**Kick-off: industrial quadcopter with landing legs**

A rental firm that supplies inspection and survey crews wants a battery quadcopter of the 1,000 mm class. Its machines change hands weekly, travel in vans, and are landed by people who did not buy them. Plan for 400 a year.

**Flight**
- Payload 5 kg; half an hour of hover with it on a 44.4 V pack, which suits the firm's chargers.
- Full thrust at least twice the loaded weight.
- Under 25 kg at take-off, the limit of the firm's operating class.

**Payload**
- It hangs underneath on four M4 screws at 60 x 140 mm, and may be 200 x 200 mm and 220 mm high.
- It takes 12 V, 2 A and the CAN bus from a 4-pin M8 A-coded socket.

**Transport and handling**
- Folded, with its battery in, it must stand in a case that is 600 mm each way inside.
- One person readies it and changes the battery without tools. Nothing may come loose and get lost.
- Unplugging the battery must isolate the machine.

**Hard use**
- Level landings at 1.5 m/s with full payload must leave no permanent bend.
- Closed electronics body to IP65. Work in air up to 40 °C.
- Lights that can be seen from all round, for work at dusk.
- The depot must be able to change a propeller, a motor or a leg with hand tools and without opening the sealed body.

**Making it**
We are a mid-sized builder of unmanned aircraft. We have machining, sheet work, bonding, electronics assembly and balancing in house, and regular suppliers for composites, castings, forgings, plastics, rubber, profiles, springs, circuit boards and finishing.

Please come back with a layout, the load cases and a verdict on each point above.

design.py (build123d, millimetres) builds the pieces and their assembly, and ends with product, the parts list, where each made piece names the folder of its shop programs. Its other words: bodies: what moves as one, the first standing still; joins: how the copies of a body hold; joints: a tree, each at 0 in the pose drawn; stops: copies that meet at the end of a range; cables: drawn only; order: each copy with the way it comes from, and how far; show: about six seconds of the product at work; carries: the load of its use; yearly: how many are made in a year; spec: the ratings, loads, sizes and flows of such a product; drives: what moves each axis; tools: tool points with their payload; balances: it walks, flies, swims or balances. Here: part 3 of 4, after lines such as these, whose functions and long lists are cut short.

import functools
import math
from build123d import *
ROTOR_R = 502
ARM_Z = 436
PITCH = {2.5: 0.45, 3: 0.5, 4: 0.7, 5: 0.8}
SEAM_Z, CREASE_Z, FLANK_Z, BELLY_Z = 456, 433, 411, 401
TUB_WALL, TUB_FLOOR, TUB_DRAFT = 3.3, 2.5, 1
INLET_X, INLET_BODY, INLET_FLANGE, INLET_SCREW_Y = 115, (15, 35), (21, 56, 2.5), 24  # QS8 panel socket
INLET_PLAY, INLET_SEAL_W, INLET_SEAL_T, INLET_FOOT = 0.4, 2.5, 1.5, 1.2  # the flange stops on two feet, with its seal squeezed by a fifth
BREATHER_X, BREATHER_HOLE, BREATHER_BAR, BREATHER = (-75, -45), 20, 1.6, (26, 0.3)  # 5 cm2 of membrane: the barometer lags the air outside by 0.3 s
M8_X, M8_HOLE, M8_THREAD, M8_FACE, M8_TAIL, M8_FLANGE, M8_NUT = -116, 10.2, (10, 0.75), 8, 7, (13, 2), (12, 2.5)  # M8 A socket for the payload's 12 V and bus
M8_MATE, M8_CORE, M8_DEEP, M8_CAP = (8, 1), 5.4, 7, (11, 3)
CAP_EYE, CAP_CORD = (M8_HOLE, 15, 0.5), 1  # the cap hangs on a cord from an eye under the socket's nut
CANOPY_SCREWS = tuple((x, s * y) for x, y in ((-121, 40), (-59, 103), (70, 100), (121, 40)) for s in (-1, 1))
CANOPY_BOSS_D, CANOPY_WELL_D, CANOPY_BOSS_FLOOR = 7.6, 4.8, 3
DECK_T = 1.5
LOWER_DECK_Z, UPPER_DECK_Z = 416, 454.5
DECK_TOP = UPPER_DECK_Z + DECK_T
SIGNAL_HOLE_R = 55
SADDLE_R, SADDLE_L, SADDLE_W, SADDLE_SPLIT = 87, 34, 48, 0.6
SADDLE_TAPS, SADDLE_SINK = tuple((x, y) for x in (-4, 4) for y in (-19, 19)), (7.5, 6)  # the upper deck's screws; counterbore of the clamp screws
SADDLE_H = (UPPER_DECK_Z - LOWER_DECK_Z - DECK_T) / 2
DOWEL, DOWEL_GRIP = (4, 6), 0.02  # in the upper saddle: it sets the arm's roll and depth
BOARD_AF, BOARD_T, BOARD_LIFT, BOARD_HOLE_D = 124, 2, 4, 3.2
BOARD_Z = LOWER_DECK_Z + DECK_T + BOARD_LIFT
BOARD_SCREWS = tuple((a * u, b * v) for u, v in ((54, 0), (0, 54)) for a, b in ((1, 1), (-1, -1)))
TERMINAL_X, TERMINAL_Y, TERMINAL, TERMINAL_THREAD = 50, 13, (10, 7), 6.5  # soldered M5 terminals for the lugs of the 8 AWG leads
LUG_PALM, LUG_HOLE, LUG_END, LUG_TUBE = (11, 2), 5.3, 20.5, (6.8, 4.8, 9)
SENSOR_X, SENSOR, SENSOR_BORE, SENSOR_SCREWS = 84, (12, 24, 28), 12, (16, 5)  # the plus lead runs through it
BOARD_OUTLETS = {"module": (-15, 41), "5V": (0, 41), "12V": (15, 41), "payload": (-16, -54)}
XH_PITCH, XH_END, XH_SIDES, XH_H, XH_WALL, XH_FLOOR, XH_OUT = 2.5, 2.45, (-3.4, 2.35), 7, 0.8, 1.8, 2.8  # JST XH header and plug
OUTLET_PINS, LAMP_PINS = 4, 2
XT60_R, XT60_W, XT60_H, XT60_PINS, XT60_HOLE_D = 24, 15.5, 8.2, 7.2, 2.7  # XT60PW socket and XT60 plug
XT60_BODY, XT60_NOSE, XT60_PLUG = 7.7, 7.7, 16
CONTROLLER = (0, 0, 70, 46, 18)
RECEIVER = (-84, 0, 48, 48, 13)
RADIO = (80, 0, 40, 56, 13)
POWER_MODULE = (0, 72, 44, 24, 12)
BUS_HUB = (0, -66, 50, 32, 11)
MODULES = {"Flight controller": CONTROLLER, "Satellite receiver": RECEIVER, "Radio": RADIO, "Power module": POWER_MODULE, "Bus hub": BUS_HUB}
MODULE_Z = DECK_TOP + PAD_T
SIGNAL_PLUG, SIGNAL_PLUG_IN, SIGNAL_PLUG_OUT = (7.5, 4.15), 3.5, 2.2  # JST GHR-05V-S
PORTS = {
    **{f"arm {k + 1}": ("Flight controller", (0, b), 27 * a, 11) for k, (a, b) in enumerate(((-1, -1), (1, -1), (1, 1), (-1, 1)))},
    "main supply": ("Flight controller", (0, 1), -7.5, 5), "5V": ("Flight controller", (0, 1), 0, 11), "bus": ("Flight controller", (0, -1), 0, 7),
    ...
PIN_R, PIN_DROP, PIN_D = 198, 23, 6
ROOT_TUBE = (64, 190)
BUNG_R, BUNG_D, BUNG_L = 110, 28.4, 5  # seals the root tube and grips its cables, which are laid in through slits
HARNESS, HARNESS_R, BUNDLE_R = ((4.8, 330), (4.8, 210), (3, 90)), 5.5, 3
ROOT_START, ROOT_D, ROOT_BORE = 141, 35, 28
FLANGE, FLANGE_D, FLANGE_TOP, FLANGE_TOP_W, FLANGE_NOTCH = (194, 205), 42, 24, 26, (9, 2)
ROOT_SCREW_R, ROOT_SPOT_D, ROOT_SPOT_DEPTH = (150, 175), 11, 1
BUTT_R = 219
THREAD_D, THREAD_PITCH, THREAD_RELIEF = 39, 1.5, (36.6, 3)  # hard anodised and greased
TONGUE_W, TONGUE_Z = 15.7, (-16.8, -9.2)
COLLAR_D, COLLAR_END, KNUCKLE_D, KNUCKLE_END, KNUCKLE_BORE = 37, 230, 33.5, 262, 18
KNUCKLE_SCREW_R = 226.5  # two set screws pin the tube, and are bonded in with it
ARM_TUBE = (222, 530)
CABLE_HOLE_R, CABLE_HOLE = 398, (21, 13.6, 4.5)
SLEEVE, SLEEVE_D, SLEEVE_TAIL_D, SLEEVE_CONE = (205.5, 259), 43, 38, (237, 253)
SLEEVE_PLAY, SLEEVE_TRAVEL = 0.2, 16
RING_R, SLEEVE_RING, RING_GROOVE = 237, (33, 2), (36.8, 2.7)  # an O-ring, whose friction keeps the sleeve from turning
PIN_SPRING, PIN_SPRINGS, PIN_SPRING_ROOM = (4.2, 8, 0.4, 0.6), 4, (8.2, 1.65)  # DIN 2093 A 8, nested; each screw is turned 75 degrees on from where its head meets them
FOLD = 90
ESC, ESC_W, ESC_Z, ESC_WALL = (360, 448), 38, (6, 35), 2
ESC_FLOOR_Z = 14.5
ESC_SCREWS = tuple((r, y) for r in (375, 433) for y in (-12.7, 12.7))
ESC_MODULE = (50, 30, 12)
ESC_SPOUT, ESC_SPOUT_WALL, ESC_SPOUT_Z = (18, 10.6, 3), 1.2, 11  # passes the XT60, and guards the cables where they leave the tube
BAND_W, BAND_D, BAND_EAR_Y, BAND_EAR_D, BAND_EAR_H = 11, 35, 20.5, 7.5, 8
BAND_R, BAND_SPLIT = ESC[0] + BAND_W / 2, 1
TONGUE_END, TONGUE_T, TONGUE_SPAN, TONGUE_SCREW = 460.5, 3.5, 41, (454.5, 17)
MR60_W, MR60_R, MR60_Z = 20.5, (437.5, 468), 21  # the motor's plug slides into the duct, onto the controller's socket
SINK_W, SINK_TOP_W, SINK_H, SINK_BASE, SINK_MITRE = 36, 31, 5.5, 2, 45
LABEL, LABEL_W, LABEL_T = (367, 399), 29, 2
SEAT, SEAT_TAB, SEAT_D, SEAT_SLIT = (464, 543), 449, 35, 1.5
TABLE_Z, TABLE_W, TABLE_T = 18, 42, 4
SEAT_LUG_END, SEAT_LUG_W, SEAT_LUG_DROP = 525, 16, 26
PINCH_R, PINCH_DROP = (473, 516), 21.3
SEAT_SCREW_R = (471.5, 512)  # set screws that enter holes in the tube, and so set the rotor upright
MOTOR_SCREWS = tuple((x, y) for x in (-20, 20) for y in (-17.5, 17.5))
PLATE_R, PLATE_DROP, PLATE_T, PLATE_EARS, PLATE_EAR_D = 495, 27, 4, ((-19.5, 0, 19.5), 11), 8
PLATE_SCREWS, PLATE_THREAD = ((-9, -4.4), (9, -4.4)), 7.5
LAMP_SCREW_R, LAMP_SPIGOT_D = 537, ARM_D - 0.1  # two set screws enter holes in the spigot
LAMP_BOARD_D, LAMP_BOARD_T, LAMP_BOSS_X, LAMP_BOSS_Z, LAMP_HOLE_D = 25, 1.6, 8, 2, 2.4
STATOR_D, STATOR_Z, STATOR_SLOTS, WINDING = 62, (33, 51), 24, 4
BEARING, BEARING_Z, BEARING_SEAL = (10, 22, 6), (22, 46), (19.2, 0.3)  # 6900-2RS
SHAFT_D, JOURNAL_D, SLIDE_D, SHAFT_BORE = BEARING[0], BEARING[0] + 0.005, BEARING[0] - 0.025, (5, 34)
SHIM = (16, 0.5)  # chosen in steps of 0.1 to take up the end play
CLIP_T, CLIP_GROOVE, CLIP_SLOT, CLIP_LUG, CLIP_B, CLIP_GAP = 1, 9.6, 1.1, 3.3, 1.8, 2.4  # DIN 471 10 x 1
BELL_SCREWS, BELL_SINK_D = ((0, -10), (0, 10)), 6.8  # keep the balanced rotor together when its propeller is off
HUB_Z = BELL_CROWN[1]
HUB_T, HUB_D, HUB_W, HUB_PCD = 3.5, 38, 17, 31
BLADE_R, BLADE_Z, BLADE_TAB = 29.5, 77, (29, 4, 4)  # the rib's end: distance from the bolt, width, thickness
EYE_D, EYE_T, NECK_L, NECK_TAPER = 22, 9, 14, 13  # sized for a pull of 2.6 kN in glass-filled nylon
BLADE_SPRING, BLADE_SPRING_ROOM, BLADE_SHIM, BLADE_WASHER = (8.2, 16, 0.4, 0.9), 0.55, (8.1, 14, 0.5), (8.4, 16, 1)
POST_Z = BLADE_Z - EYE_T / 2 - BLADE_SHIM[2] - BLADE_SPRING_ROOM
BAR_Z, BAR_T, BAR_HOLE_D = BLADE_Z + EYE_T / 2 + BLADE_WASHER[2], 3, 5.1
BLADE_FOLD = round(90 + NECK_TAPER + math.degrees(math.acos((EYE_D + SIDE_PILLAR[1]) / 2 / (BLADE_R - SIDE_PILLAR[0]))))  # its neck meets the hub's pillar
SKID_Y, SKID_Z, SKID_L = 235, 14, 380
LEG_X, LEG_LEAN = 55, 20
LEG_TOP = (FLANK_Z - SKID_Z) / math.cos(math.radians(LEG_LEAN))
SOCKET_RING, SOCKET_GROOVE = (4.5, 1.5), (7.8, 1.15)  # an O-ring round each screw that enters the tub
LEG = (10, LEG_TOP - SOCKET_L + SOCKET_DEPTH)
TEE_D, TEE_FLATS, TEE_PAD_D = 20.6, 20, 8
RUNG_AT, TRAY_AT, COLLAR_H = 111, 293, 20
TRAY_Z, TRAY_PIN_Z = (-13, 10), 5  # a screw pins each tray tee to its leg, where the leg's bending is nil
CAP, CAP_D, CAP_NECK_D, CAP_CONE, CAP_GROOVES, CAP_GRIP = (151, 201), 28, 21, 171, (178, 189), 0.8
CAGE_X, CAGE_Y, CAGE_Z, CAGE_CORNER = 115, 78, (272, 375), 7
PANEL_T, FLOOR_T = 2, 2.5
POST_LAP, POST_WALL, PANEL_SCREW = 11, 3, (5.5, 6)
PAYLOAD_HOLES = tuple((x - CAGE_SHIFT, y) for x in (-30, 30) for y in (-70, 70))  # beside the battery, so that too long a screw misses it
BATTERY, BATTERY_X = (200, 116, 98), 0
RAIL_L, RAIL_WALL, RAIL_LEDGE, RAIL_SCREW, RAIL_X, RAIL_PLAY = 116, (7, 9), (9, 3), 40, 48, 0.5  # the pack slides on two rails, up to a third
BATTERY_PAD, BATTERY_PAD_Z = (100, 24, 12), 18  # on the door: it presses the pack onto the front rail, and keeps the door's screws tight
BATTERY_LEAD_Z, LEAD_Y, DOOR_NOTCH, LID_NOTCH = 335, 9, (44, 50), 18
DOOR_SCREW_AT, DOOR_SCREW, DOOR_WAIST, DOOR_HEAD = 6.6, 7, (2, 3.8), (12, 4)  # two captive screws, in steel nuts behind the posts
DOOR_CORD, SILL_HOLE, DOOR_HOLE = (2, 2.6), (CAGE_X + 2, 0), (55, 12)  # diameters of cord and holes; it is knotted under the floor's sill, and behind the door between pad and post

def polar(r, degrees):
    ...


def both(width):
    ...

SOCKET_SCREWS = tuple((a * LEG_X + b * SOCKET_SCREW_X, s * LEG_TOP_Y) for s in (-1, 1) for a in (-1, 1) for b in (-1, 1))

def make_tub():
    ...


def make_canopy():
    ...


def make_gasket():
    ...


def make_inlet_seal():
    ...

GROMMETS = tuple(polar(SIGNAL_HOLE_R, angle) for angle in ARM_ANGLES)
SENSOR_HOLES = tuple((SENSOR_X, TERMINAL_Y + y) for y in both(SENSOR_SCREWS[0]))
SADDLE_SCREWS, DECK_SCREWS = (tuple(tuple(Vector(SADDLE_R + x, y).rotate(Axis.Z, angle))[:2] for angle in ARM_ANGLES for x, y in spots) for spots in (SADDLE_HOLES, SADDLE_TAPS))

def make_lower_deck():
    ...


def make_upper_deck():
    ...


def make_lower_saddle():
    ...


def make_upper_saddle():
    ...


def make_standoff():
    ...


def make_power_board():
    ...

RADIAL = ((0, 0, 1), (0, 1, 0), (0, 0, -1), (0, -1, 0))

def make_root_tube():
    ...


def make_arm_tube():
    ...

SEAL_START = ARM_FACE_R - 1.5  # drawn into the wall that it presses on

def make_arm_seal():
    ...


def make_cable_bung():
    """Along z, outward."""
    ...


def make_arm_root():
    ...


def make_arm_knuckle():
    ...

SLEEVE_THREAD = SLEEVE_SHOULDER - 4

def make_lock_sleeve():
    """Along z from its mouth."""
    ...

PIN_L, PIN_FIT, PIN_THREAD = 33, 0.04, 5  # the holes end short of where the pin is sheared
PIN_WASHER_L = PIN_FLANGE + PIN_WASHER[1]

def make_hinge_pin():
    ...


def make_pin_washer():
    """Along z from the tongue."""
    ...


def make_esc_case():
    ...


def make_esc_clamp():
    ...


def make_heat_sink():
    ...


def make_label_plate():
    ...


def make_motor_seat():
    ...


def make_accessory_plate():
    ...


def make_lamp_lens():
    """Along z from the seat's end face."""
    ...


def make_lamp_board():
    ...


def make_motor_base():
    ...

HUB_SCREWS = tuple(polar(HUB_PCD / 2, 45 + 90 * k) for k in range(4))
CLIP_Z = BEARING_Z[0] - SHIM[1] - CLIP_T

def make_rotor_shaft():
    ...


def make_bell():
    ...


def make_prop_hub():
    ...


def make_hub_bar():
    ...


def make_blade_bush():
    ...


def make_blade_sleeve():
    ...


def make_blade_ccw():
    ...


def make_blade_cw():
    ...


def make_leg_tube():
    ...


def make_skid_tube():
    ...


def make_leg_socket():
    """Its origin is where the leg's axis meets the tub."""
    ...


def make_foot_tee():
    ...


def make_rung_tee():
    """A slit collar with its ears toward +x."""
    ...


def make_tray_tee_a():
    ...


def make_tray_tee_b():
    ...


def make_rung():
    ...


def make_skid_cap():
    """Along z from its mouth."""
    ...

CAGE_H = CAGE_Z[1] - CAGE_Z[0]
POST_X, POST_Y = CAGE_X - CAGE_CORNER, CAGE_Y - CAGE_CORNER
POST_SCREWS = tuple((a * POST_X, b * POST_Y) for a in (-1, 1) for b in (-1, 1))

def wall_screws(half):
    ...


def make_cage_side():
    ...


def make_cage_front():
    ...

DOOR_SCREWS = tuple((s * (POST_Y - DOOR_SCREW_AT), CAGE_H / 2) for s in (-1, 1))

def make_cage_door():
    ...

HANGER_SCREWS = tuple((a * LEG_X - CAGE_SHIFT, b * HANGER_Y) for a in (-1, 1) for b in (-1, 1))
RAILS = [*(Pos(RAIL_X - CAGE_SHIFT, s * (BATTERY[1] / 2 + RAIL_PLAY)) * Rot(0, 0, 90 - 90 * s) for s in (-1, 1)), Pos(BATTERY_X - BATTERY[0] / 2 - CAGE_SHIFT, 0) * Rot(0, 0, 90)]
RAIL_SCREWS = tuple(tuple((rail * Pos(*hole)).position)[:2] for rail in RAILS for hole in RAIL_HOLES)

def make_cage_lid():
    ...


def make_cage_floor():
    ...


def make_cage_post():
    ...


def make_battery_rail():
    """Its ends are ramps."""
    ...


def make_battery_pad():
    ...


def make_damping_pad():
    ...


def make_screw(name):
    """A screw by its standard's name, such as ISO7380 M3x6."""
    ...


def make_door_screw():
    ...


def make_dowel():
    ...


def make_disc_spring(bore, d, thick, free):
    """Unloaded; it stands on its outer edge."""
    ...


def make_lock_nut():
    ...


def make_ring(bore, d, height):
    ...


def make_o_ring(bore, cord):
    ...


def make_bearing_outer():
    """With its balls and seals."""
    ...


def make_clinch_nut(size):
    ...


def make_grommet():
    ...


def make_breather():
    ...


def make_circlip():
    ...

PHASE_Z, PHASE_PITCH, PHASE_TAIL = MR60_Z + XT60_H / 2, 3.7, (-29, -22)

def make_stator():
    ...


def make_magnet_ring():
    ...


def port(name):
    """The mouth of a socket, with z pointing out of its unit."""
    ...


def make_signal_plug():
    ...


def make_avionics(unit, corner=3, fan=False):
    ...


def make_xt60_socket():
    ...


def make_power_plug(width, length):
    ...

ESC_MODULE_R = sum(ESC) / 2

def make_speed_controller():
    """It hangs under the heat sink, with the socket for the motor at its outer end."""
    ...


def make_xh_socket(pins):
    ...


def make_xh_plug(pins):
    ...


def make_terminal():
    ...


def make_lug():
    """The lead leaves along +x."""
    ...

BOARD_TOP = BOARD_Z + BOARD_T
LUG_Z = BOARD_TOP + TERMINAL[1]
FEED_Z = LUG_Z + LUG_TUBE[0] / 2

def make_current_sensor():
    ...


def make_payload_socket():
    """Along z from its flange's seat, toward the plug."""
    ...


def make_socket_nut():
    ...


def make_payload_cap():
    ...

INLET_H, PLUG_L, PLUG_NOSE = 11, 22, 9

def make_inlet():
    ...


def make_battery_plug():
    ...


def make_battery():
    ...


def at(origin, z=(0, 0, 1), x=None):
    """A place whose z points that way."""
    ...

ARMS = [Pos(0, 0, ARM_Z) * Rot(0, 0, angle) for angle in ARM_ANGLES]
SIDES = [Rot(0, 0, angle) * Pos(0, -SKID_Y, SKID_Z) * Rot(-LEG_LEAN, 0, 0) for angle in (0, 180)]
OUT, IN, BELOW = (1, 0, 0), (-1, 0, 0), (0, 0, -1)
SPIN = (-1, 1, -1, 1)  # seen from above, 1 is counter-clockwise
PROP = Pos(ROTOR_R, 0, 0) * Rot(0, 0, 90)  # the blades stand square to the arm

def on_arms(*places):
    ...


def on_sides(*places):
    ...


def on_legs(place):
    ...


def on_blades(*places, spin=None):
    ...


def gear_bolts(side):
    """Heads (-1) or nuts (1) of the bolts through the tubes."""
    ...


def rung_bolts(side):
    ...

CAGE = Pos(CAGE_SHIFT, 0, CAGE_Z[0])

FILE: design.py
WALLS = [CAGE * place for place in (at((0, PANEL_T - CAGE_Y, 0), (0, -1, 0), OUT), at((0, CAGE_Y, 0), (0, -1, 0), OUT), at((-CAGE_X, 0, 0), OUT, (0, 1, 0)), at((CAGE_X - PANEL_T, 0, 0), OUT, (0, 1, 0)))]
WALL_SCREWS = [CAGE * at((x, s * CAGE_Y, z), (0, s, 0)) for s in (-1, 1) for x, z in wall_screws(POST_X)] + [CAGE * at((-CAGE_X, y, z), IN) for y, z in wall_screws(POST_Y)]
INLET_Z = BELLY_Z - INLET_FOOT
PLUG_Z = INLET_Z - INLET_FLANGE[2]
XT60_Z = BOARD_Z + BOARD_T - ARM_Z
LAMP = at((SEAT[1], 0, 0), OUT, (0, 1, 0))
LAMP_BOARD_Z = LAMP_BOSS_Z - LAMP_BOARD_T
LAMP_SOCKET = LAMP * Pos(0, 0, LAMP_BOARD_Z) * Rot(0, 180, 0)
OUTLETS = [Pos(x, y, BOARD_TOP) for x, y in BOARD_OUTLETS.values()]
PAYLOAD_SOCKET = at((M8_X, 0, BELLY_Z + TUB_FLOOR), BELOW)
BUSHES = [at((PIN_R, s * TONGUE_W / 2, -PIN_DROP), (0, s, 0), OUT) for s in (-1, 1)]
# Disc springs are drawn unloaded, about the middle of their room
PIN_SPRING_Z = PIN_WASHER_L - (PIN_SPRING_ROOM[1] + PIN_SPRING[3] + (PIN_SPRINGS - 1) * PIN_SPRING[2]) / 2
BLADE_SPRING_Z = POST_Z + (BLADE_SPRING_ROOM - BLADE_SPRING[3]) / 2
# But for the door's, machine screws without a lock nut go in with threadlocker, which also seals the threads of the socket screws.
# Canopy and lamp screws have a dry nylon patch instead, as liquid threadlocker cracks ASA and PC.
SCREWS = {
    "Canopy screw": "ISO4762 M2.5x12", "Standoff screw": "ISO7380 M2.5x8", "Saddle screw": "ISO7380 M4x8", "Clamp screw": "ISO4762 M4x20", "Deck screw": "ISO7380 M4x8", "Board screw": "ISO7380 M3x14",
    "Inlet screw": "TAPPING 2.9x9.5", "Socket screw": "ISO7380 M4x14", "Root screw": "ISO7380 M2.5x4", "Pin screw": "ISO7380 M4x6", "Knuckle screw": "ISO4026 M3x4",
    "Pinch screw": "ISO7380 M4x16", "Plate screw": "ISO7380 M3x10", "Lamp screw": "ISO4026 M2.5x4", "Lamp board screw": "TAPPING 2.2x6.5", "Motor screw": "ISO4762 M3x8",
    "Hub screw": "ISO4762 M3x10", "Bar screw": "ISO7380 M3x8", "Blade bolt": "ISO7380 M5x20", "Sink screw": "ISO4762 M2.5x25", "Tongue screw": "ISO4762 M3x8",
    "Band screw": "TAPPING 2.9x16", "Tube bolt": "ISO7380 M3x25", "Rung bolt": "ISO7380 M3x16", "Hanger screw": "ISO7380 M4x12", "Post screw": "ISO7380 M3x8",
    "Wall screw": "ISO7380 M3x5", "Rail screw": "TAPPING 2.9x9.5", "Tray screw": "ISO7380 M3x25", "Seat screw": "ISO4026 M3x4", "Bell screw": "ISO10642 M3x8",
    "Terminal screw": "ISO7380 M5x8", "Sensor screw": "ISO7380 M3x6",
}


def copies(piece, places):
    return [place * piece for place in places]


def screws(role, places):
    return copies(make_screw(SCREWS[role]), places)


if __name__ == "__main__":
    assembly = Compound(children=[
        Location() * make_tub(),  # Tub-1
        Location() * make_canopy(),  # Canopy-1
        Location() * make_gasket(),  # Gasket-1
        *screws("Canopy screw", [Pos(x, y, DECK_TOP + CANOPY_BOSS_FLOOR) for x, y in CANOPY_SCREWS]),  # Canopy screw
        Pos(0, 0, LOWER_DECK_Z) * make_lower_deck(),  # Lower deck-1
        Pos(0, 0, UPPER_DECK_Z) * make_upper_deck(),  # Upper deck-1
        *copies(make_standoff(), [Pos(x, y, LOWER_DECK_Z + DECK_T) for x, y in CANOPY_SCREWS]),  # Standoff
        *screws("Standoff screw", [at((x, y, LOWER_DECK_Z), BELOW) for x, y in CANOPY_SCREWS]),  # Standoff screw
        *copies(make_lower_saddle(), on_arms(Pos(SADDLE_R, 0, 0))),  # Lower saddle
        *copies(make_upper_saddle(), on_arms(Pos(SADDLE_R, 0, 0) * Rot(180, 0, 0))),  # Upper saddle
        *screws("Saddle screw", [at((x, y, LOWER_DECK_Z), BELOW) for x, y in SADDLE_SCREWS]),  # Saddle screw
        *copies(make_dowel(), on_arms(Pos(SADDLE_R, 0, SADDLE_H - DOWEL[1]))),  # Saddle dowel
        *screws("Clamp screw", [Pos(x, y, UPPER_DECK_Z - SADDLE_SINK[1]) for x, y in SADDLE_SCREWS]),  # Clamp screw
        *screws("Deck screw", [Pos(x, y, DECK_TOP) for x, y in DECK_SCREWS]),  # Deck screw
        Pos(0, 0, BOARD_Z) * make_power_board(),  # Power board-1
        *screws("Board screw", [at((x, y, LOWER_DECK_Z), BELOW) for x, y in BOARD_SCREWS]),  # Board screw
        *copies(make_lock_nut(), [Pos(x, y, z) for z in (BOARD_Z - BOARD_LIFT, BOARD_Z + BOARD_T) for x, y in BOARD_SCREWS]),  # Board nut
        *copies(make_grommet(), [Pos(x, y, DECK_TOP) for x, y in GROMMETS]),  # Grommet
        *copies(make_breather(), [Pos(x, 0, BELLY_Z + TUB_FLOOR) for x in BREATHER_X]),  # Breather
        PAYLOAD_SOCKET * make_payload_socket(),  # Payload socket-1
        PAYLOAD_SOCKET * Pos(0, 0, TUB_FLOOR) * make_ring(*CAP_EYE),  # Cap eye-1
        PAYLOAD_SOCKET * Pos(0, 0, TUB_FLOOR + CAP_EYE[2]) * make_socket_nut(),  # Socket nut-1
        PAYLOAD_SOCKET * Pos(0, 0, M8_FACE) * make_payload_cap(),  # Payload cap-1
        *copies(make_xh_socket(OUTLET_PINS), OUTLETS),  # Outlet socket
        *copies(make_xh_plug(OUTLET_PINS), OUTLETS),  # Outlet plug
        *copies(make_terminal(), [Pos(TERMINAL_X, s * TERMINAL_Y, BOARD_TOP) for s in (1, -1)]),  # Terminal
        *copies(make_lug(), [Pos(TERMINAL_X, s * TERMINAL_Y, LUG_Z) for s in (1, -1)]),  # Lug
        *screws("Terminal screw", [Pos(TERMINAL_X, s * TERMINAL_Y, LUG_Z + LUG_PALM[1]) for s in (1, -1)]),  # Terminal screw
        Pos(SENSOR_X, TERMINAL_Y, LOWER_DECK_Z + DECK_T) * make_current_sensor(),  # Current sensor-1
        *screws("Sensor screw", [at((x, y, LOWER_DECK_Z), BELOW) for x, y in SENSOR_HOLES]),  # Sensor screw
        *copies(make_xt60_socket(), on_arms(Pos(XT60_R, 0, XT60_Z))),  # Arm socket
        *copies(make_power_plug(XT60_W, XT60_PLUG), on_arms(Pos(XT60_R + XT60_BODY, 0, XT60_Z))),  # Arm plug
        Pos(INLET_X, 0, INLET_Z) * make_inlet(),  # Inlet-1
        Pos(INLET_X, 0, BELLY_Z - (INLET_FOOT + INLET_SEAL_T) / 2) * make_inlet_seal(),  # Inlet seal-1
        *screws("Inlet screw", [at((INLET_X, s * INLET_SCREW_Y, PLUG_Z), BELOW) for s in (-1, 1)]),  # Inlet screw
        *copies(make_damping_pad(), [Pos(x, y, DECK_TOP) for x, y, *_ in MODULES.values()]),  # Damping pad
        Pos(*CONTROLLER[:2], MODULE_Z) * make_avionics("Flight controller"),  # Flight controller-1
        Pos(*RECEIVER[:2], MODULE_Z) * make_avionics("Satellite receiver", corner=23),  # Satellite receiver-1
        Pos(*RADIO[:2], MODULE_Z) * make_avionics("Radio", fan=True),  # Radio-1
        Pos(*POWER_MODULE[:2], MODULE_Z) * make_avionics("Power module"),  # Power module-1
        Pos(*BUS_HUB[:2], MODULE_Z) * make_avionics("Bus hub"),  # Bus hub-1
        *copies(make_signal_plug(), [port(name).location for name in PORTS]),  # Signal plug

        *copies(make_root_tube(), on_arms(Pos(ROOT_TUBE[0], 0, 0))),  # Root tube
        *copies(make_arm_seal(), on_arms(Pos(SEAL_START, 0, 0))),  # Arm seal
        *copies(make_cable_bung(), on_arms(at((BUNG_R, 0, 0), OUT, (0, 1, 0)))),  # Cable bung
        *copies(make_arm_root(), on_arms(Pos(PIN_R, 0, 0))),  # Arm root
        *screws("Root screw", on_arms(*(at(Vector(r, 0, 0) + Vector(way) * ROOT_D / 2, way) for way in RADIAL for r in ROOT_SCREW_R))),  # Root screw
        *copies(make_hinge_pin(), on_arms(at((PIN_R, -PIN_L / 2, -PIN_DROP), (0, 1, 0)))),  # Hinge pin
        *copies(make_pin_washer(), on_arms(*BUSHES)),  # Pin washer

        *copies(make_disc_spring(*PIN_SPRING), on_arms(*(bush * Pos(0, 0, PIN_SPRING_Z + j * PIN_SPRING[2]) for bush in BUSHES for j in range(PIN_SPRINGS)))),  # Pin spring
        *screws("Pin screw", on_arms(*(bush * Pos(0, 0, PIN_WASHER_L) for bush in BUSHES))),  # Pin screw
        *copies(make_arm_knuckle(), on_arms(Pos(PIN_R, 0, 0))),  # Arm knuckle
        *screws("Knuckle screw", on_arms(*(at((KNUCKLE_SCREW_R, s * (COLLAR_D / 2 - 0.4), 0), (0, s, 0)) for s in (-1, 1)))),  # Knuckle screw
        *copies(make_lock_sleeve(), on_arms(at((SLEEVE[0], 0, 0), OUT))),  # Lock sleeve
        *copies(make_o_ring(*SLEEVE_RING), on_arms(at((RING_R, 0, 0), OUT))),  # Sleeve ring
        *copies(make_arm_tube(), on_arms(Pos(ARM_TUBE[0], 0, 0))),  # Arm tube

        *copies(make_esc_case(), on_arms(Pos(ESC[0], 0, 0))),  # Controller case
        *copies(make_speed_controller(), on_arms(Pos(ESC_MODULE_R, 0, ESC_Z[1]))),  # Speed controller
        *copies(make_heat_sink(), on_arms(Pos(ESC[0], 0, ESC_Z[1]))),  # Heat sink
        *copies(make_label_plate(), on_arms(Pos(sum(LABEL) / 2, 0, ESC_Z[1] + SINK_H))),  # Label plate
        *screws("Sink screw", on_arms(*(at((r, y, ESC_FLOOR_Z), BELOW) for r, y in ESC_SCREWS))),  # Sink screw
        *screws("Tongue screw", on_arms(*(Pos(TONGUE_SCREW[0], s * TONGUE_SCREW[1], TABLE_Z + TONGUE_T) for s in (-1, 1)))),  # Tongue screw
        *copies(make_esc_clamp(), on_arms(Pos(BAND_R, 0, 0))),  # Controller clamp
        *screws("Band screw", on_arms(*(at((BAND_R, s * BAND_EAR_Y, -BAND_EAR_H), BELOW) for s in (-1, 1)))),  # Band screw
        *copies(make_motor_seat(), on_arms(Pos(ROTOR_R, 0, 0))),  # Motor seat
        *screws("Pinch screw", on_arms(*(at((r, SEAT_LUG_W / 2, -PINCH_DROP), (0, 1, 0)) for r in PINCH_R))),  # Pinch screw
        *screws("Seat screw", on_arms(*(at((r, s * (SEAT_D / 2 - 0.1), 0), (0, s, 0)) for s in (-1, 1) for r in SEAT_SCREW_R))),  # Seat screw
        *copies(make_accessory_plate(), on_arms(Pos(PLATE_R, 0, -PLATE_DROP - PLATE_T))),  # Accessory plate
        *screws("Plate screw", on_arms(*(at((PLATE_R + x, y, -PLATE_DROP - PLATE_T), BELOW) for x, y in PLATE_SCREWS))),  # Plate screw
        *copies(make_lamp_lens(), on_arms(LAMP)),  # Lamp lens
        *copies(make_lamp_board(), on_arms(LAMP * Pos(0, 0, LAMP_BOARD_Z))),  # Lamp board
        *copies(make_xh_socket(LAMP_PINS), on_arms(LAMP_SOCKET)),  # Lamp socket
        *copies(make_xh_plug(LAMP_PINS), on_arms(LAMP_SOCKET)),  # Lamp plug
        *screws("Lamp board screw", on_arms(*(LAMP * at((s * LAMP_BOSS_X, 0, LAMP_BOARD_Z), BELOW) for s in (-1, 1)))),  # Lamp board screw
        *screws("Lamp screw", on_arms(*(at((LAMP_SCREW_R, s * (SEAT_D / 2 - 0.1), 0), (0, s, 0)) for s in (-1, 1)))),  # Lamp screw
        *copies(make_motor_base(), on_arms(Pos(ROTOR_R, 0, 0))),  # Motor base
        *screws("Motor screw", on_arms(*(at((ROTOR_R + x, y, TABLE_Z - TABLE_T), BELOW) for x, y in MOTOR_SCREWS))),  # Motor screw
        *copies(make_stator(), on_arms(Pos(ROTOR_R, 0, 0))),  # Stator
        *copies(make_power_plug(MR60_W, MR60_R[1] - MR60_R[0]), on_arms(Pos(MR60_R[0], 0, MR60_Z))),  # Motor plug
        *copies(make_bearing_outer(), on_arms(*(Pos(ROTOR_R, 0, z) for z in BEARING_Z))),  # Bearing outer
        *copies(make_ring(SHAFT_D, 13.8, BEARING[2]), on_arms(*(Pos(ROTOR_R, 0, z) for z in BEARING_Z))),  # Bearing inner
        *copies(make_rotor_shaft(), on_arms(PROP)),  # Rotor shaft
        *copies(make_ring(SHAFT_D, *SHIM), on_arms(PROP * Pos(0, 0, CLIP_Z + CLIP_T))),  # Shim
        *copies(make_circlip(), on_arms(PROP * Pos(0, 0, CLIP_Z))),  # Circlip
        *copies(make_bell(), on_arms(PROP)),  # Bell
        *screws("Bell screw", on_arms(*(PROP * Pos(x, y, HUB_Z) for x, y in BELL_SCREWS))),  # Bell screw
        *copies(make_magnet_ring(), on_arms(PROP)),  # Magnet ring
        *copies(make_prop_hub(), on_arms(PROP * Pos(0, 0, HUB_Z))),  # Prop hub
        *screws("Hub screw", on_arms(*(PROP * Pos(x, y, HUB_Z + HUB_T) for x, y in HUB_SCREWS))),  # Hub screw
        *copies(make_hub_bar(), on_arms(PROP * Pos(0, 0, BAR_Z))),  # Hub bar
        *screws("Bar screw", on_arms(PROP * Pos(0, 0, BAR_Z + BAR_T))),  # Bar screw
        *screws("Blade bolt", on_blades(Pos(0, 0, BAR_Z + BAR_T))),  # Blade bolt
        *copies(make_blade_bush(), on_blades(Pos(0, 0, POST_Z))),  # Blade bush
        *copies(make_disc_spring(*BLADE_SPRING), on_blades(Pos(0, 0, BLADE_SPRING_Z))),  # Blade spring
        *copies(make_ring(*BLADE_SHIM), on_blades(Pos(0, 0, POST_Z + BLADE_SPRING_ROOM))),  # Blade shim
        *copies(make_ring(*BLADE_WASHER), on_blades(Pos(0, 0, BAR_Z - BLADE_WASHER[2]))),  # Blade washer
        *copies(make_blade_sleeve(), on_blades(Pos(0, 0, BLADE_Z - EYE_T / 2))),  # Blade sleeve
        *copies(make_blade_cw(), on_blades(Pos(0, 0, BLADE_Z), spin=-1)),  # Blade CW
        *copies(make_blade_ccw(), on_blades(Pos(0, 0, BLADE_Z), spin=1)),  # Blade CCW

        *copies(make_leg_socket(), on_legs(Pos(0, 0, LEG_TOP))),  # Leg socket
        *screws("Socket screw", [Pos(x, y, LOWER_DECK_Z + DECK_T) for x, y in SOCKET_SCREWS]),  # Socket screw
        *copies(make_o_ring(*SOCKET_RING), [Pos(x, y, FLANK_Z - SOCKET_GROOVE[1] / 2) for x, y in SOCKET_SCREWS]),  # Socket ring
        *copies(make_leg_tube(), on_legs(Pos(0, 0, LEG[0]) * Rot(0, -90, 0))),  # Leg tube
        *copies(make_skid_tube(), on_sides(Pos(-SKID_L / 2, 0, 0))),  # Skid tube
        *copies(make_foot_tee(), on_legs(Location())),  # Foot tee
        *copies(make_skid_cap(), on_sides(*(at((s * CAP[0], 0, 0), (s, 0, 0)) for s in (-1, 1)))),  # Skid cap
        *copies(make_rung_tee(), on_sides(Pos(-LEG_X, 0, RUNG_AT), Pos(LEG_X, 0, RUNG_AT) * Rot(0, 0, 180))),  # Rung tee
        *copies(make_tray_tee_a(), on_sides(Pos(-LEG_X, 0, TRAY_AT))),  # Tray tee A
        *copies(make_tray_tee_b(), on_sides(Pos(LEG_X, 0, TRAY_AT))),  # Tray tee B
        *screws("Tray screw", on_sides(*(at((s * (LEG_X + TEE_FLATS / 2), 0, TRAY_AT + TRAY_PIN_Z), (s, 0, 0)) for s in (-1, 1)))),  # Tray screw
        *copies(make_rung(), on_sides(Pos(0, 0, RUNG_AT), Pos(0, 0, TRAY_AT))),  # Rung
        *screws("Tube bolt", gear_bolts(-1)),  # Tube bolt
        *copies(make_lock_nut(), gear_bolts(1)),  # Tube nut
        *screws("Rung bolt", rung_bolts(-1)),  # Rung bolt
        *copies(make_lock_nut(), rung_bolts(1)),  # Rung nut

        CAGE * Pos(0, 0, -FLOOR_T) * make_cage_floor(),  # Cage floor-1
        *copies(make_clinch_nut(4), [CAGE * Pos(x, y, 0) for x, y in PAYLOAD_HOLES]),  # Payload nut
        CAGE * Pos(0, 0, CAGE_H) * make_cage_lid(),  # Cage lid-1
        *copies(make_cage_side(), WALLS[:2]),  # Cage side
        WALLS[2] * make_cage_front(),  # Cage front-1
        WALLS[3] * make_cage_door(),  # Cage door-1
        *copies(make_cage_post(), [CAGE * Pos(x, y, 0) * Rot(0, 0, math.degrees(math.atan2(y / POST_Y, x / POST_X)) - 45) for x, y in POST_SCREWS]),  # Cage post
        *screws("Post screw", [CAGE * at((x, y, z), (0, 0, s)) for z, s in ((-FLOOR_T, -1), (CAGE_H + PANEL_T, 1)) for x, y in POST_SCREWS]),  # Post screw
        *screws("Wall screw", WALL_SCREWS),  # Wall screw
        *copies(make_clinch_nut(3), [CAGE * at((CAGE_X - PANEL_T - POST_WALL, y, z), IN) for y, z in DOOR_SCREWS]),  # Door nut
        *copies(make_door_screw(), [CAGE * at((CAGE_X, y, z), OUT) for y, z in DOOR_SCREWS]),  # Door screw
        *screws("Hanger screw", [CAGE * at((x, y, -FLOOR_T), BELOW) for x, y in HANGER_SCREWS]),  # Hanger screw
        *copies(make_battery_rail(), [CAGE * rail for rail in RAILS]),  # Battery rail
        *screws("Rail screw", [CAGE * at((x, y, -FLOOR_T), BELOW) for x, y in RAIL_SCREWS]),  # Rail screw
        CAGE * at((CAGE_X - PANEL_T, 0, BATTERY_PAD_Z), IN, (0, 1, 0)) * make_battery_pad(),  # Battery pad-1
        Pos(BATTERY_X, 0, CAGE_Z[0] + RAIL_LEDGE[1]) * make_battery(),  # Battery-1
        Pos(INLET_X, 0, PLUG_Z) * make_battery_plug(),  # Battery plug-1
    ])


# ================================================================ product
ALLOY, HARD_ALLOY, NYLON, LAMINATE = "aluminium 6061-T6", "aluminium 7075-T6", "PA6-GF30", "phenolic laminate"
ANODISED, BLACK, CARBON = "#1c1c1e anodised aluminium", "#202022 plastic", "#242426 plastic"


def made(folder, material, finish, **more):
    return {"folder": folder, "material": material, "finish": finish, **more}


def bought(name, material, finish, grams, **more):
    return {"bought": name, "material": material, "finish": finish, "grams": grams, **more}


def thread(male, start, end):
    return {"threads": [{"male": male, "d": THREAD_D, "pitch": THREAD_PITCH, "from": start, "to": end}]}


def axial(male, d, pitch, start, end, y=0):
    """A bought part's thread along z."""
    return {"male": male, "d": d, "pitch": pitch, "from": [0, y, start], "to": [0, y, end]}


MOTOR = "frameless outer-rotor brushless motor 6218: wound stator of 24 slots and ring of 28 magnets, 180 KV, 44.4 V, 25 A rated, 60 A peak"
M8_SOCKET = "circular connector M8 A, 4 pins, panel, rear mount, 30 V, 3 A, IP67 with its sealing ring"
TIED_CAP = "sealing cap for an M8 socket, with its O-ring, on a cord with a steel eye for a 10 mm thread, IP67"
BRIGHT = ("Root screw", "Pin screw", "Tube bolt", "Rung bolt", "Tube nut", "Rung nut", "Clamp screw", "Deck screw", "Socket screw", "Terminal screw")
pieces = {
    "Tub": made("tub", NYLON, BLACK),
    "Canopy": made("canopy", "ASA", "#f5163c plastic"),
    "Gasket": bought("sealing strip 2 x 4, soft closed-cell EPDM sponge, 35 to 65 kPa at 25%, cut to length", "foam", "black rubber", 1.1),
    "Inlet seal": made("inlet_seal", "rubber EPDM", "black rubber"),
    "Lower deck": made("lower_deck", ALLOY, ANODISED),
    "Upper deck": made("upper_deck", ALLOY, ANODISED),
    "Standoff": made("standoff", ALLOY, "#b01822 anodised aluminium"),
    "Lower saddle": made("lower_saddle", ALLOY, ANODISED),
    "Upper saddle": made("upper_saddle", ALLOY, ANODISED),
    "Power board": made("power_board", "FR4", "blue"),
    "Root tube": made("root_tube", ALLOY, ANODISED),
    "Arm seal": made("arm_seal", "rubber EPDM", "black rubber"),
    "Cable bung": made("cable_bung", "rubber EPDM", "black rubber"),
    "Arm root": made("arm_root", HARD_ALLOY, ANODISED, **thread(True, [FLANGE[1] + THREAD_RELIEF[1] - PIN_R, 0, 0], [BUTT_R - PIN_R, 0, 0])),
    "Hinge pin": made("hinge_pin", "stainless steel 420", "stainless steel"),
    "Pin washer": made("pin_washer", "brass C360", "brass"),
    "Arm knuckle": made("arm_knuckle", HARD_ALLOY, ANODISED),
    "Lock sleeve": made("lock_sleeve", HARD_ALLOY, ANODISED, **thread(False, [0, 0, 0], [0, 0, SLEEVE_THREAD])),
    "Arm tube": made("arm_tube", ALLOY, ANODISED),
    "Controller case": made("esc_case", NYLON, BLACK),
    "Heat sink": made("heat_sink", "aluminium 6063-T6", ANODISED),
    "Label plate": made("label_plate", "aluminium 5052-H32", "#4a4a4c anodised aluminium"),
    "Controller clamp": made("esc_clamp", NYLON, BLACK),
    "Motor seat": made("motor_seat", ALLOY, ANODISED),
    "Accessory plate": made("accessory_plate", ALLOY, ANODISED),
    "Lamp lens": made("lamp_lens", "PC", "clear"),
    "Lamp board": made("lamp_board", "FR4", "black"),
    "Motor base": made("motor_base", ALLOY, ANODISED),
    "Rotor shaft": made("rotor_shaft", "stainless steel 303", "stainless steel"),
    "Bell": made("bell", ALLOY, ANODISED),
    "Prop hub": made("prop_hub", HARD_ALLOY, ANODISED),
    "Hub bar": made("hub_bar", HARD_ALLOY, ANODISED),
    "Blade bush": made("blade_bush", "stainless steel 303", "stainless steel"),
    "Blade sleeve": made("blade_sleeve", "brass C360", "brass"),
    "Blade CW": made("blade_cw", NYLON, "#505052 plastic"),
    "Blade CCW": made("blade_ccw", NYLON, "#505052 plastic"),
    "Leg socket": made("leg_socket", ALLOY, ANODISED),
    "Leg tube": made("leg_tube", HARD_ALLOY, ANODISED),
    "Skid tube": made("skid_tube", HARD_ALLOY, ANODISED),
    "Foot tee": made("foot_tee", NYLON, BLACK),
    "Skid cap": made("skid_cap", "rubber EPDM", "black rubber"),
    "Rung tee": made("rung_tee", NYLON, BLACK),
    "Tray tee A": made("tray_tee_a", ALLOY, ANODISED),
    "Tray tee B": made("tray_tee_b", ALLOY, ANODISED),
    "Rung": made("rung", NYLON, BLACK),
    "Cage floor": made("cage_floor", ALLOY, ANODISED),
    "Cage lid": made("cage_lid", LAMINATE, CARBON),
    "Cage side": made("cage_side", LAMINATE, CARBON),
    "Cage front": made("cage_front", LAMINATE, CARBON),
    "Cage door": made("cage_door", ALLOY, ANODISED),
    "Cage post": made("cage_post", "aluminium 6063-T6", ANODISED),
    "Battery rail": made("battery_rail", "HDPE", BLACK),
    "Battery pad": made("battery_pad", "foam", "black foam"),
    "Damping pad": made("damping_pad", "foam", "grey foam"),
    **{role: {"bought": name, "material": "stainless steel 304", "finish": "stainless steel" if role in BRIGHT else "blackened steel"} for role, name in SCREWS.items()},
    **{role: {"bought": "ISO10511 M3", "material": "stainless steel 304", "finish": "stainless steel"} for role in ("Board nut", "Tube nut", "Rung nut")},
    "Door screw": bought("captive knurled thumb screw M3 x 7, waisted, head 12 x 4, with a nylon locking patch", "stainless steel 304", "blackened steel", 3.7,
                         threads=[axial(True, 3, PITCH[3], -DOOR_WAIST[1], -DOOR_SCREW)]),
    "Canopy screw": bought("self-sealing socket cap screw M2.5 x 12, with an O-ring under its head", "stainless steel 304", "blackened steel", 0.7,
                           threads=[axial(True, 2.5, PITCH[2.5], 0, -12)]),
    "Payload nut": {"bought": "CLINCH M4", "material": "stainless steel 304", "finish": "stainless steel"},
    "Door nut": {"bought": "CLINCH M3", "material": "stainless steel 304", "finish": "stainless steel"},
    "Saddle dowel": {"bought": "ISO2338 {}x{}".format(*DOWEL), "material": "stainless steel 304", "finish": "stainless steel"},
    "Pin spring": bought("disc spring DIN 2093 A, 8 x 4.2 x 0.4, 210 N", "stainless spring steel 301", "stainless steel", 0.11, flexible=True),
    "Blade spring": bought("disc spring DIN 2093 C, 16 x 8.2 x 0.4, 154 N", "stainless spring steel 301", "stainless steel", 0.47, flexible=True),
    "Blade shim": bought("shim ring 8 x 14 x 0.5, stainless, DIN 988", "stainless spring steel 301", "stainless steel", 0.41),
    "Blade washer": bought("plastic washer M8, 8.4 x 16 x 1, thin, nylon", "pa66", "black plastic", 0.17),
    **{role: {"bought": "ORING {}x{}".format(*size), "material": "rubber EPDM"} for role, size in (("Sleeve ring", SLEEVE_RING), ("Socket ring", SOCKET_RING))},
    "Grommet": bought("rubber grommet for a 14 mm hole, 14 x 10, 1.5 mm panel", "rubber", "black rubber", 1.06, flexible=True),
    "Breather": bought("self-adhesive breather, microporous membrane on a PET carrier, 26 across, 8 l/min a cm2 at 70 mbar, IP66", "PET", "white plastic", 0.2),
    "Bearing outer": {"bought": "BEARING 6900"},
    "Bearing inner": {"bought": "BEARING 6900"},
    "Shim": bought("shim ring 10 x 16 x 0.5, steel, DIN 988", "steel strip, cold rolled", "steel", 0.48),
    "Circlip": bought("shaft circlip DIN 471 10 x 1, groove 9.6 x 1.1", "spring steel", "blackened spring steel", 0.43, flexible=True),
    "Stator": bought(MOTOR, "electrical steel and copper", "copper", 235),
    "Magnet ring": bought(MOTOR, "steel and neodymium", "nickel", 150),
    "Speed controller": bought("potted brushless speed controller, field-oriented, 12S, 80 A, with MR60 motor socket and 12 V lamp output", "epoxy", "black plastic", 48),
    "Motor plug": bought("MR60 three-pole plug with cap, 30 A rated, 60 A peak", "pa6", "black plastic", 6),
    "Arm socket": bought("XT60PW-F board socket, 30 A rated, 60 A peak", "pa6", "yellow plastic", 4),
    "Arm plug": bought("XT60 plug, 30 A rated, 60 A peak", "pa6", "yellow plastic", 4),
    "Signal plug": bought("JST GHR-05V-S plug, keyed and latching, with crimped contacts", "pa6", "natural white nylon", 0.2),
    "Outlet socket": bought("JST B4B-XH-A board socket, 3 A", "pa66", "natural white nylon", 0.4),
    "Outlet plug": bought("JST XHP-4 plug, keyed, with crimped contacts, 3 A", "pa66", "natural white nylon", 0.4),
    "Lamp socket": bought("JST B2B-XH-A board socket, 3 A", "pa66", "natural white nylon", 0.2),
    "Lamp plug": bought("JST XHP-2 plug, keyed, with crimped contacts, 3 A", "pa66", "natural white nylon", 0.2),
    "Payload socket": bought(M8_SOCKET, "brass, nickel plated", "nickel", 5.8, threads=[axial(True, *M8_THREAD, 0, M8_FACE), axial(False, *M8_MATE, M8_FACE - M8_DEEP, M8_FACE)]),
    "Socket nut": bought(M8_SOCKET, "brass, nickel plated", "nickel", 1, threads=[axial(False, *M8_THREAD, 0, M8_NUT[1])]),
    "Payload cap": bought(TIED_CAP, "pa66", "black plastic", 0.5, threads=[axial(True, *M8_MATE, 0, 2 - M8_DEEP)]),
    "Cap eye": bought(TIED_CAP, "stainless steel 304", "stainless steel", 0.4),
    "Terminal": bought("board terminal with an M5 thread and nine solder pins, 85 A rated, 250 A peak", "brass, tinned", "tin", 5,
                       threads=[axial(False, 5, PITCH[5], TERMINAL[1], TERMINAL[1] - TERMINAL_THREAD)]),
    "Lug": bought("bare ring terminal 10 mm2, M5", "copper, tinned", "tin", 3.6),
    "Current sensor": bought("Hall current sensor 250 A with a 12 mm window and a lead, 5 V", "plastic", "blue plastic", 18,
                             threads=[axial(False, 3, PITCH[3], 0, SENSOR_SCREWS[1], y) for y in both(SENSOR_SCREWS[0])]),
    "Inlet": bought("QS8 anti-spark socket, potted in a flange, 110 A rated, 250 A peak", "pa6", "black plastic", 28),
    "Battery plug": bought("QS8 anti-spark plug with an angled boot, 110 A rated, 250 A peak", "pa6", "black plastic", 28),
    "Battery": bought("lithium battery pack 12S 44.4 V 30 Ah, 150 A rated, 250 A peak, with grip, protection board, fuse and thermistor", "lithium cells", "#22303c plastic", 5000),
    "Flight controller": bought("flight controller with gyroscopes, accelerometers and barometer, 5 V 3 W", "aluminium", "dark grey paint", 85),
    "Satellite receiver": bought("satellite receiver with compass, 5 V 0.5 W", "plastic", "black plastic", 40),
    "Radio": bought("radio link 2.4 GHz with fan and built-in aerials, 12 V 6 W", "aluminium", "black paint", 70),
    "Power module": bought("power module with battery monitor, current sensor input and supply lead, 12S in, 5 V 3 A out", "aluminium", "black paint", 35),
    "Bus hub": bought("CAN bus hub, 5 V", "plastic", "black plastic", 25),
}


def names(piece, count, first=1):
    return [f"{piece}-{k}" for k in range(first, first + count)]


def share(k, *kinds):
    """The copies of the k-th arm, leg or side; a kind is a piece's name, or (name, count)."""
    counted = [kind if isinstance(kind, tuple) else (kind, 1) for kind in kinds]
    return [name for piece, count in counted for name in names(piece, count, k * count + 1)]


def blades(k):
    return share(k // 2, ("Blade CCW" if SPIN[k] > 0 else "Blade CW", 2))


def spot(frame, *point):
    return [round(v, 3) for v in (frame * Pos(*point)).position]


def way(frame, *direction):
    return [round(v, 5) for v in (frame * Pos(*direction)).position - frame.position]


def put(what, frame, direction, travel):
    return {"put": [what] if isinstance(what, str) else what, "from": way(frame, *direction), "travel": travel}


WORLD, ABOVE, LEFT, RIGHT = Location(), (0, 0, 1), (0, 1, 0), (0, -1, 0)
UNLOCKED = round(360 * SLEEVE_TRAVEL / THREAD_PITCH)
bodies, joints, stops, drives, joins, cables = {"frame": ["Tub-1"]}, [], [], [], [], []

for k, arm in enumerate(ARMS):
    n = k + 1
    bodies[f"arm {n}"] = share(k, "Arm knuckle", ("Knuckle screw", 2), "Arm tube", "Controller case", "Speed controller", "Heat sink", "Label plate", ("Sink screw", 4),
                               ("Tongue screw", 2), "Controller clamp", ("Band screw", 2), "Motor seat", ("Pinch screw", 2), ("Seat screw", 4), "Accessory plate", ("Plate screw", 2),
                               "Lamp lens", "Lamp board", "Lamp socket", "Lamp plug", ("Lamp board screw", 2), ("Lamp screw", 2),
                               "Motor base", ("Motor screw", 4), "Stator", "Motor plug", ("Bearing outer", 2))
    bodies[f"sleeve {n}"] = share(k, "Lock sleeve", "Sleeve ring")
    bodies[f"rotor {n}"] = share(k, "Rotor shaft", ("Bearing inner", 2), "Shim", "Circlip", "Bell", ("Bell screw", 2), "Magnet ring", "Prop hub", ("Hub screw", 4), "Hub bar", "Bar screw",
                                 ("Blade bolt", 2), ("Blade bush", 2), ("Blade spring", 2), ("Blade shim", 2), ("Blade washer", 2))
    joints += [
        # Open, the sleeve holds the butt faces together; unlocked, the sprung bushes brake the arm, and keep it folded with its heel at the fork's floor
        {"name": f"fold {n}", "type": "hinge", "on": "frame", "moves": f"arm {n}", "at": spot(arm, PIN_R, 0, -PIN_DROP), "axis": way(arm, *LEFT), "range": [0, FOLD],
         "after": {f"lock {n}": UNLOCKED}, "holds_by": [f"Pin washer-{2 * n}", f"Arm knuckle-{n}"]},
        # The sleeve is a union nut: its thread runs on the arm root, and once off that it slides along the knuckle
        {"name": f"lock {n}", "type": "screw", "on": f"arm {n}", "moves": f"sleeve {n}", "at": spot(arm, BUTT_R, 0, 0), "axis": way(arm, *OUT), "pitch": THREAD_PITCH,
         "range": [0, UNLOCKED], "comes_out": True},
        {"name": f"rotor {n}", "type": "hinge", "on": f"arm {n}", "moves": f"rotor {n}", "at": spot(arm, ROTOR_R, 0, sum(STATOR_Z) / 2), "axis": [0, 0, 1]},
    ]
    for j, (blade_copy, side) in enumerate(zip(blades(k), (1, -1))):
        name = f"blade {n}{'ab'[j]}"
        sleeve = f"Blade sleeve-{2 * k + j + 1}"
        bodies[name] = [blade_copy, sleeve]
        joins.append([blade_copy, sleeve, "overmould"])
        joints.append({"name": name, "type": "hinge", "on": f"rotor {n}", "moves": name, "at": spot(arm, ROTOR_R, side * BLADE_R, BLADE_Z), "axis": [0, 0, 1],
                       "range": [-BLADE_FOLD, BLADE_FOLD], "holds_by": [f"Blade shim-{2 * k + j + 1}", blade_copy]})
        stops += [{"joint": name, "at": end, "between": [blade_copy, f"Prop hub-{n}"]} for end in (-BLADE_FOLD, BLADE_FOLD)]
    stops += [{"joint": f"fold {n}", "at": end, "between": share(k, "Arm knuckle", "Arm root")} for end in (0, FOLD)]
    stops.append({"joint": f"lock {n}", "at": 0, "between": share(k, "Lock sleeve", "Arm knuckle")})
    # 180 rpm a volt is 0.053 N m an ampere: 1.3 N m at 25 A in the phases, 3 N m at 57 A. The blades ask 1.2 N m in loaded hover and 2.85 at 6,000 rpm.
    drives.append({"joint": f"rotor {n}", "by": share(k, "Stator", "Magnet ring"), "rated": 1.3, "peak": 3, "speed": 6000 * 6, "brake": False})
    joins += [[*share(k, a, b), how] for a, b, how in (
        ("Root tube", "Arm root", "glue"), ("Arm tube", "Arm knuckle", "glue"), ("Root tube", "Lower saddle", "clamp"), ("Root tube", "Upper saddle", "clamp"),
        ("Arm tube", "Motor seat", "clamp"), ("Arm tube", "Controller clamp", "clamp"), ("Stator", "Motor base", "glue"), ("Magnet ring", "Bell", "glue"),
        ("Speed controller", "Heat sink", "glue"), ("Label plate", "Heat sink", "glue"), ("Cable bung", "Root tube", "press"), ("Circlip", "Rotor shaft", "snap"),
        ("Saddle dowel", "Upper saddle", "press"), ("Motor plug", "Motor base", "glue"), ("Lamp socket", "Lamp board", "solder"))]
    joins += [[ring, f"Motor base-{n}", "glue"] for ring in share(k, ("Bearing outer", 2))]
    joins += [[ring, f"Rotor shaft-{n}", how] for ring, how in zip(share(k, ("Bearing inner", 2)), ("glue", "press"))]
    joins += [[screw, f"Arm knuckle-{n}", "glue"] for screw in share(k, ("Knuckle screw", 2))]
    joins += [[f"Arm socket-{n}", "Power board-1", "solder"], [f"Skid cap-{n}", f"Skid tube-{k // 2 + 1}", "press"], [f"Rung tee-{n}", f"Leg tube-{n}", "clamp"]]
for n, module in enumerate(MODULES, 1):
    joins += [[f"Damping pad-{n}", "Upper deck-1", "glue"], [f"{module}-1", f"Damping pad-{n}", "glue"]]
# Clinched: the sheet flows into a groove of the nut
joins += [[nut, "Cage floor-1", "press"] for nut in names("Payload nut", len(PAYLOAD_HOLES))] + [[f"Door nut-{n}", f"Cage post-{n + 2}", "press"] for n in (1, 2)]
joins += [[part, "Power board-1", "solder"] for part in names("Terminal", 2) + names("Outlet socket", len(OUTLETS))]
joins += [[grommet, "Upper deck-1", "snap"] for grommet in names("Grommet", len(GROMMETS))]
joins += [["Battery pad-1", "Cage door-1", "glue"], *([part, "Tub-1", "glue"] for part in ("Gasket-1", *names("Breather", len(BREATHER_X))))]
# Plugs come out by hand: the power plugs hold by their sprung contacts, the signal plugs by a latch
MATES = (("Arm plug", "Arm socket"), ("Motor plug", "Speed controller"), ("Lamp plug", "Lamp socket"), ("Outlet plug", "Outlet socket"))
joins += [["Battery plug-1", "Inlet-1", "press"], *([*share(k, *pair), "press"] for pair in MATES for k in range(len(ARMS)))]
joins += [[f"Signal plug-{n}", f"{unit}-1", "press"] for n, (unit, *_) in enumerate(PORTS.values(), 1)]


def cable(d, finish, frame, *stations):
    """stations: (body, point, direction), in that frame."""
    cables.append({"d": d, "finish": finish, "through": [[body, spot(frame, *point), way(frame, *direction)] for body, point, direction in stations]})


def at_plug(name, sense, frame=WORLD):
    """A station at the back of a signal plug; sense 1 leaves it, -1 arrives."""
    back = frame.inverse() * port(name).offset(SIGNAL_PLUG_OUT).location
    return "frame", spot(back, 0, 0, 0), way(back, 0, 0, sense)


def coil(body, ends, turns, angle, radii, count=24):
    """Stations of a loose coil along the arm, which gives when the cable is pulled."""
    def point(t):
        r = radii[0] + (radii[1] - radii[0]) * math.sin(math.pi * t) ** 2
        return Vector(ends[0] + (ends[1] - ends[0]) * t, *polar(r, angle + 360 * turns * t * t * (3 - 2 * t)))

    return [(body, tuple(point(j / count)), tuple((point(j / count + 1e-4) - point(j / count - 1e-4)).normalized())) for j in range(count + 1)]


# Rails
#   44.4 V, 53 A in loaded hover and 188 A peak: battery -> 8 AWG -> anti-spark plug, the isolator -> inlet -> 8 AWG, plus through the current sensor -> lugs -> power board.
#   44.4 V, 13 A in loaded hover and 47 A peak, four times: power board -> XT60 -> sleeved 12 AWG through the hinge -> 80 A speed controller -> MR60 -> 14 AWG -> stator.
#   44.4 V, fused at 3 A: power board -> power module, which reads the battery's voltage and current -> 5 V 3 A -> flight controller -> satellite receiver, and bus hub -> its compass.
#   5 V 2 A: converter on the power board -> flight controller's second input.   12 V 3 A: converter on the power board -> radio.
#   12 V 3 A: a second converter on the power board, fused at 3 A -> payload socket.
#   12 V 60 mA: each speed controller -> two 26 AWG wires -> plug -> lamp board.
# Signals: a three-core lead from the flight controller to each speed controller, one each to radio, receiver and bus hub, and one from the hub to the payload socket.
# The motors have no brakes or encoders. There is no stop button: the radio's motor cut stops the drives through the flight controller.
POLES = ((1, "red rubber"), (-1, "black rubber"))
WIRE_Z, MODULE_UNDER = XT60_Z + XT60_H / 2, ESC_Z[1] - ESC_MODULE[2]

for k, arm in enumerate(ARMS):
    outer = f"arm {k + 1}"
    for (d, angle), colour in zip(HARNESS, ("red rubber", "black rubber", "white rubber")):
        y, z = polar(HARNESS_R, angle)
        if z < 0:
            side = math.copysign(XT60_PINS / 2, y)
            start = [("frame", (r, side, WIRE_Z), OUT) for r in (XT60_R + XT60_BODY + XT60_PLUG, ROOT_TUBE[0] + 6)]
            rise = (CABLE_HOLE_R - 2.5, -math.copysign(2.5, y))
        else:
            start = [at_plug(outer, 1, arm), ("frame", (SIGNAL_HOLE_R, 0, UPPER_DECK_Z - ARM_Z + 1), BELOW), ("frame", (ROOT_TUBE[0] + 2, 0, 8), OUT)]
            rise = (CABLE_HOLE_R + 2, 0)
        cable(d, colour, arm, *start, *(("frame", (r, y, z), OUT) for r in (BUNG_R, BUNG_R + BUNG_L)), ("frame", (ROOT_TUBE[1], *polar(BUNDLE_R, angle)), OUT),
              *coil(outer, (ARM_TUBE[0] + 4, CABLE_HOLE_R - 18), 2.5, angle, (BUNDLE_R, 10)),  # slack for the fold
              *((outer, (*rise, high), ABOVE) for high in (ESC_FLOOR_Z + 3, MODULE_UNDER)))
    for j in (-1, 0, 1):
        cable(3.5, "black rubber", arm, *((outer, (r, j * PHASE_PITCH, PHASE_Z), OUT) for r in (MR60_R[1], ROTOR_R + PHASE_TAIL[0])))
    for s, colour in POLES:
        y = -s * XH_PITCH / 2
        cable(1.2, colour, arm, *((outer, (CABLE_HOLE_R + 6, y, high), BELOW) for high in (MODULE_UNDER, ESC_SPOUT_Z)),
              *coil(outer, (CABLE_HOLE_R + 18, ARM_TUBE[1] - 4), 2, 90 + 90 * s, (XH_PITCH / 2, 10)),  # slack to draw the lamp out
              (outer, (SEAT[1] + LAMP_BOARD_Z - XH_H - XH_OUT, y, 0), OUT))
BOOT_X, BOOT_Z = INLET_X + INLET_BODY[0] / 2, PLUG_Z - PLUG_L + 6
LOOP_R = (BOOT_Z - BATTERY_LEAD_Z) / 2  # the battery's leads hang in a loop behind the door, which gives the plug its stroke
for s, colour in POLES:
    y, turn = s * LEAD_Y, BOOT_X + 6
    cable(6.5, colour, WORLD, *(("frame", (x, y, BATTERY_LEAD_Z), OUT) for x in (BATTERY_X + BATTERY[0] / 2, turn)), ("frame", (turn + LOOP_R, y, BOOT_Z - LOOP_R), ABOVE),
          *(("frame", (x, y, BOOT_Z), IN) for x in (turn, BOOT_X)))
    cable(6.5, colour, WORLD, ("frame", (INLET_X, y, INLET_Z + INLET_H), ABOVE), *(("frame", (x, s * TERMINAL_Y, FEED_Z), IN) for x in (SENSOR_X + SENSOR[0] / 2 + 2, TERMINAL_X + LUG_END)))
UNDER_DECK = UPPER_DECK_Z - 9
SOCKET_TAIL = BELLY_Z + TUB_FLOOR + M8_TAIL


def to_payload(y):
    """Stations under the upper deck, and down to the payload socket's tail."""
    return [("frame", (x, v + y, UNDER_DECK), IN) for x, v in ((-34, -24), (M8_X + 18, 0))] + [("frame", (M8_X, y, z), BELOW) for z in (UNDER_DECK - 18, SOCKET_TAIL)]


ROUTES = {
    "module": [("frame", (BOARD_OUTLETS["module"][0], POWER_MODULE[1] - POWER_MODULE[3] / 2, MODULE_Z + 7), LEFT)],
    "5V": [at_plug("5V", -1)],
    "12V": [("frame", (35, 49, MODULE_Z + 13), OUT), ("frame", (62, 49, MODULE_Z + 9), OUT), at_plug("12V", -1)],
    "payload": [("frame", (-18, -40, UNDER_DECK), LEFT), *to_payload(-1.6)],
}
for outlet, (x, y) in BOARD_OUTLETS.items():
    heights = [BOARD_TOP + XH_H + XH_OUT] + [UPPER_DECK_Z - 2] * (outlet != "payload")
    cable(2.6, "red rubber", WORLD, *(("frame", (x, y, z), ABOVE) for z in heights), *ROUTES[outlet])
cable(2.6, "black rubber", WORLD, at_plug("payload bus", 1), ("frame", (-12, -37, UPPER_DECK_Z + 1), BELOW), *to_payload(1.6))
cable(2.6, "black rubber", WORLD, ("frame", (SENSOR_X - SENSOR[0] / 2, TERMINAL_Y + 9, UNDER_DECK - 4), IN), ("frame", (20, 30, UNDER_DECK - 4), IN),
      ("frame", (7.5, 36, UPPER_DECK_Z - 1), ABOVE), at_plug("current", -1))
for start, end in (("module out", "main supply"), ("bus", "hub in"), ("hub out", "compass"), ("position", "receiver"), ("telemetry", "radio")):
    cable(3, "black rubber", WORLD, at_plug(start, 1), at_plug(end, -1))
# Two cords keep the cage's door and the payload socket's cap on the machine
cable(DOOR_CORD[0], "black rubber", CAGE, *(("frame", (*SILL_HOLE, z), ABOVE) for z in (-FLOOR_T, 1)), ("frame", (CAGE_X + 5, 28, 14), LEFT),
      *(("frame", (x, *DOOR_HOLE), IN) for x in (CAGE_X + 1, CAGE_X - PANEL_T)))
CAP_TIP = BELLY_Z + TUB_FLOOR - M8_FACE - M8_CAP[1]
cable(CAP_CORD, "black rubber", WORLD, ("frame", (M8_X, 0, CAP_TIP), BELOW), ("frame", (M8_X, 10, CAP_TIP - 8.5), LEFT), ("frame", (M8_X, 18, CAP_TIP), ABOVE),
      ("frame", (M8_X, 7, BELLY_Z - CAP_EYE[2] - CAP_CORD / 2), RIGHT))


def group(name, first, *steps):
    return {"group": name, "steps": [{"put": [first]}, *steps]}


def from_both_sides(copies, frame, travel):
    return [put(copy, frame, side, travel) for copy, side in zip(copies, (RIGHT, LEFT))]


def ladder_steps(k):
    side = SIDES[k]
    tube_bolts, tube_nuts = share(k, ("Tube bolt", 6)), share(k, ("Tube nut", 6))
    low = lambda six: six[:2] + six[3:5]
    return [
        group(f"ladder {k + 1}", f"Skid tube-{k + 1}",
              *(put(copy, side, end, 200) for piece in ("Foot tee", "Skid cap") for copy, end in zip(share(k, (piece, 2)), (IN, OUT))),
              put(share(k, ("Leg tube", 2)), side, ABOVE, 40), put(low(tube_bolts), side, RIGHT, 30), put(low(tube_nuts), side, LEFT, 10),
              put(share(k, ("Rung tee", 2)), side, ABOVE, 330), put(f"Rung-{2 * k + 1}", side, ABOVE, 30),
              put(share(k, "Tray tee A", "Tray tee B"), side, ABOVE, 150), *(put(copy, side, end, 30) for copy, end in zip(share(k, ("Tray screw", 2)), (IN, OUT))),
              put(f"Rung-{2 * k + 2}", side, ABOVE, 30),
              put(share(k, ("Rung bolt", 4)), side, RIGHT, 20), put(share(k, ("Rung nut", 4)), side, LEFT, 10)),
        put(f"@ladder {k + 1}", side, BELOW, 50), put(tube_bolts[2::3], side, RIGHT, 30), put(tube_nuts[2::3], side, LEFT, 10),
    ]
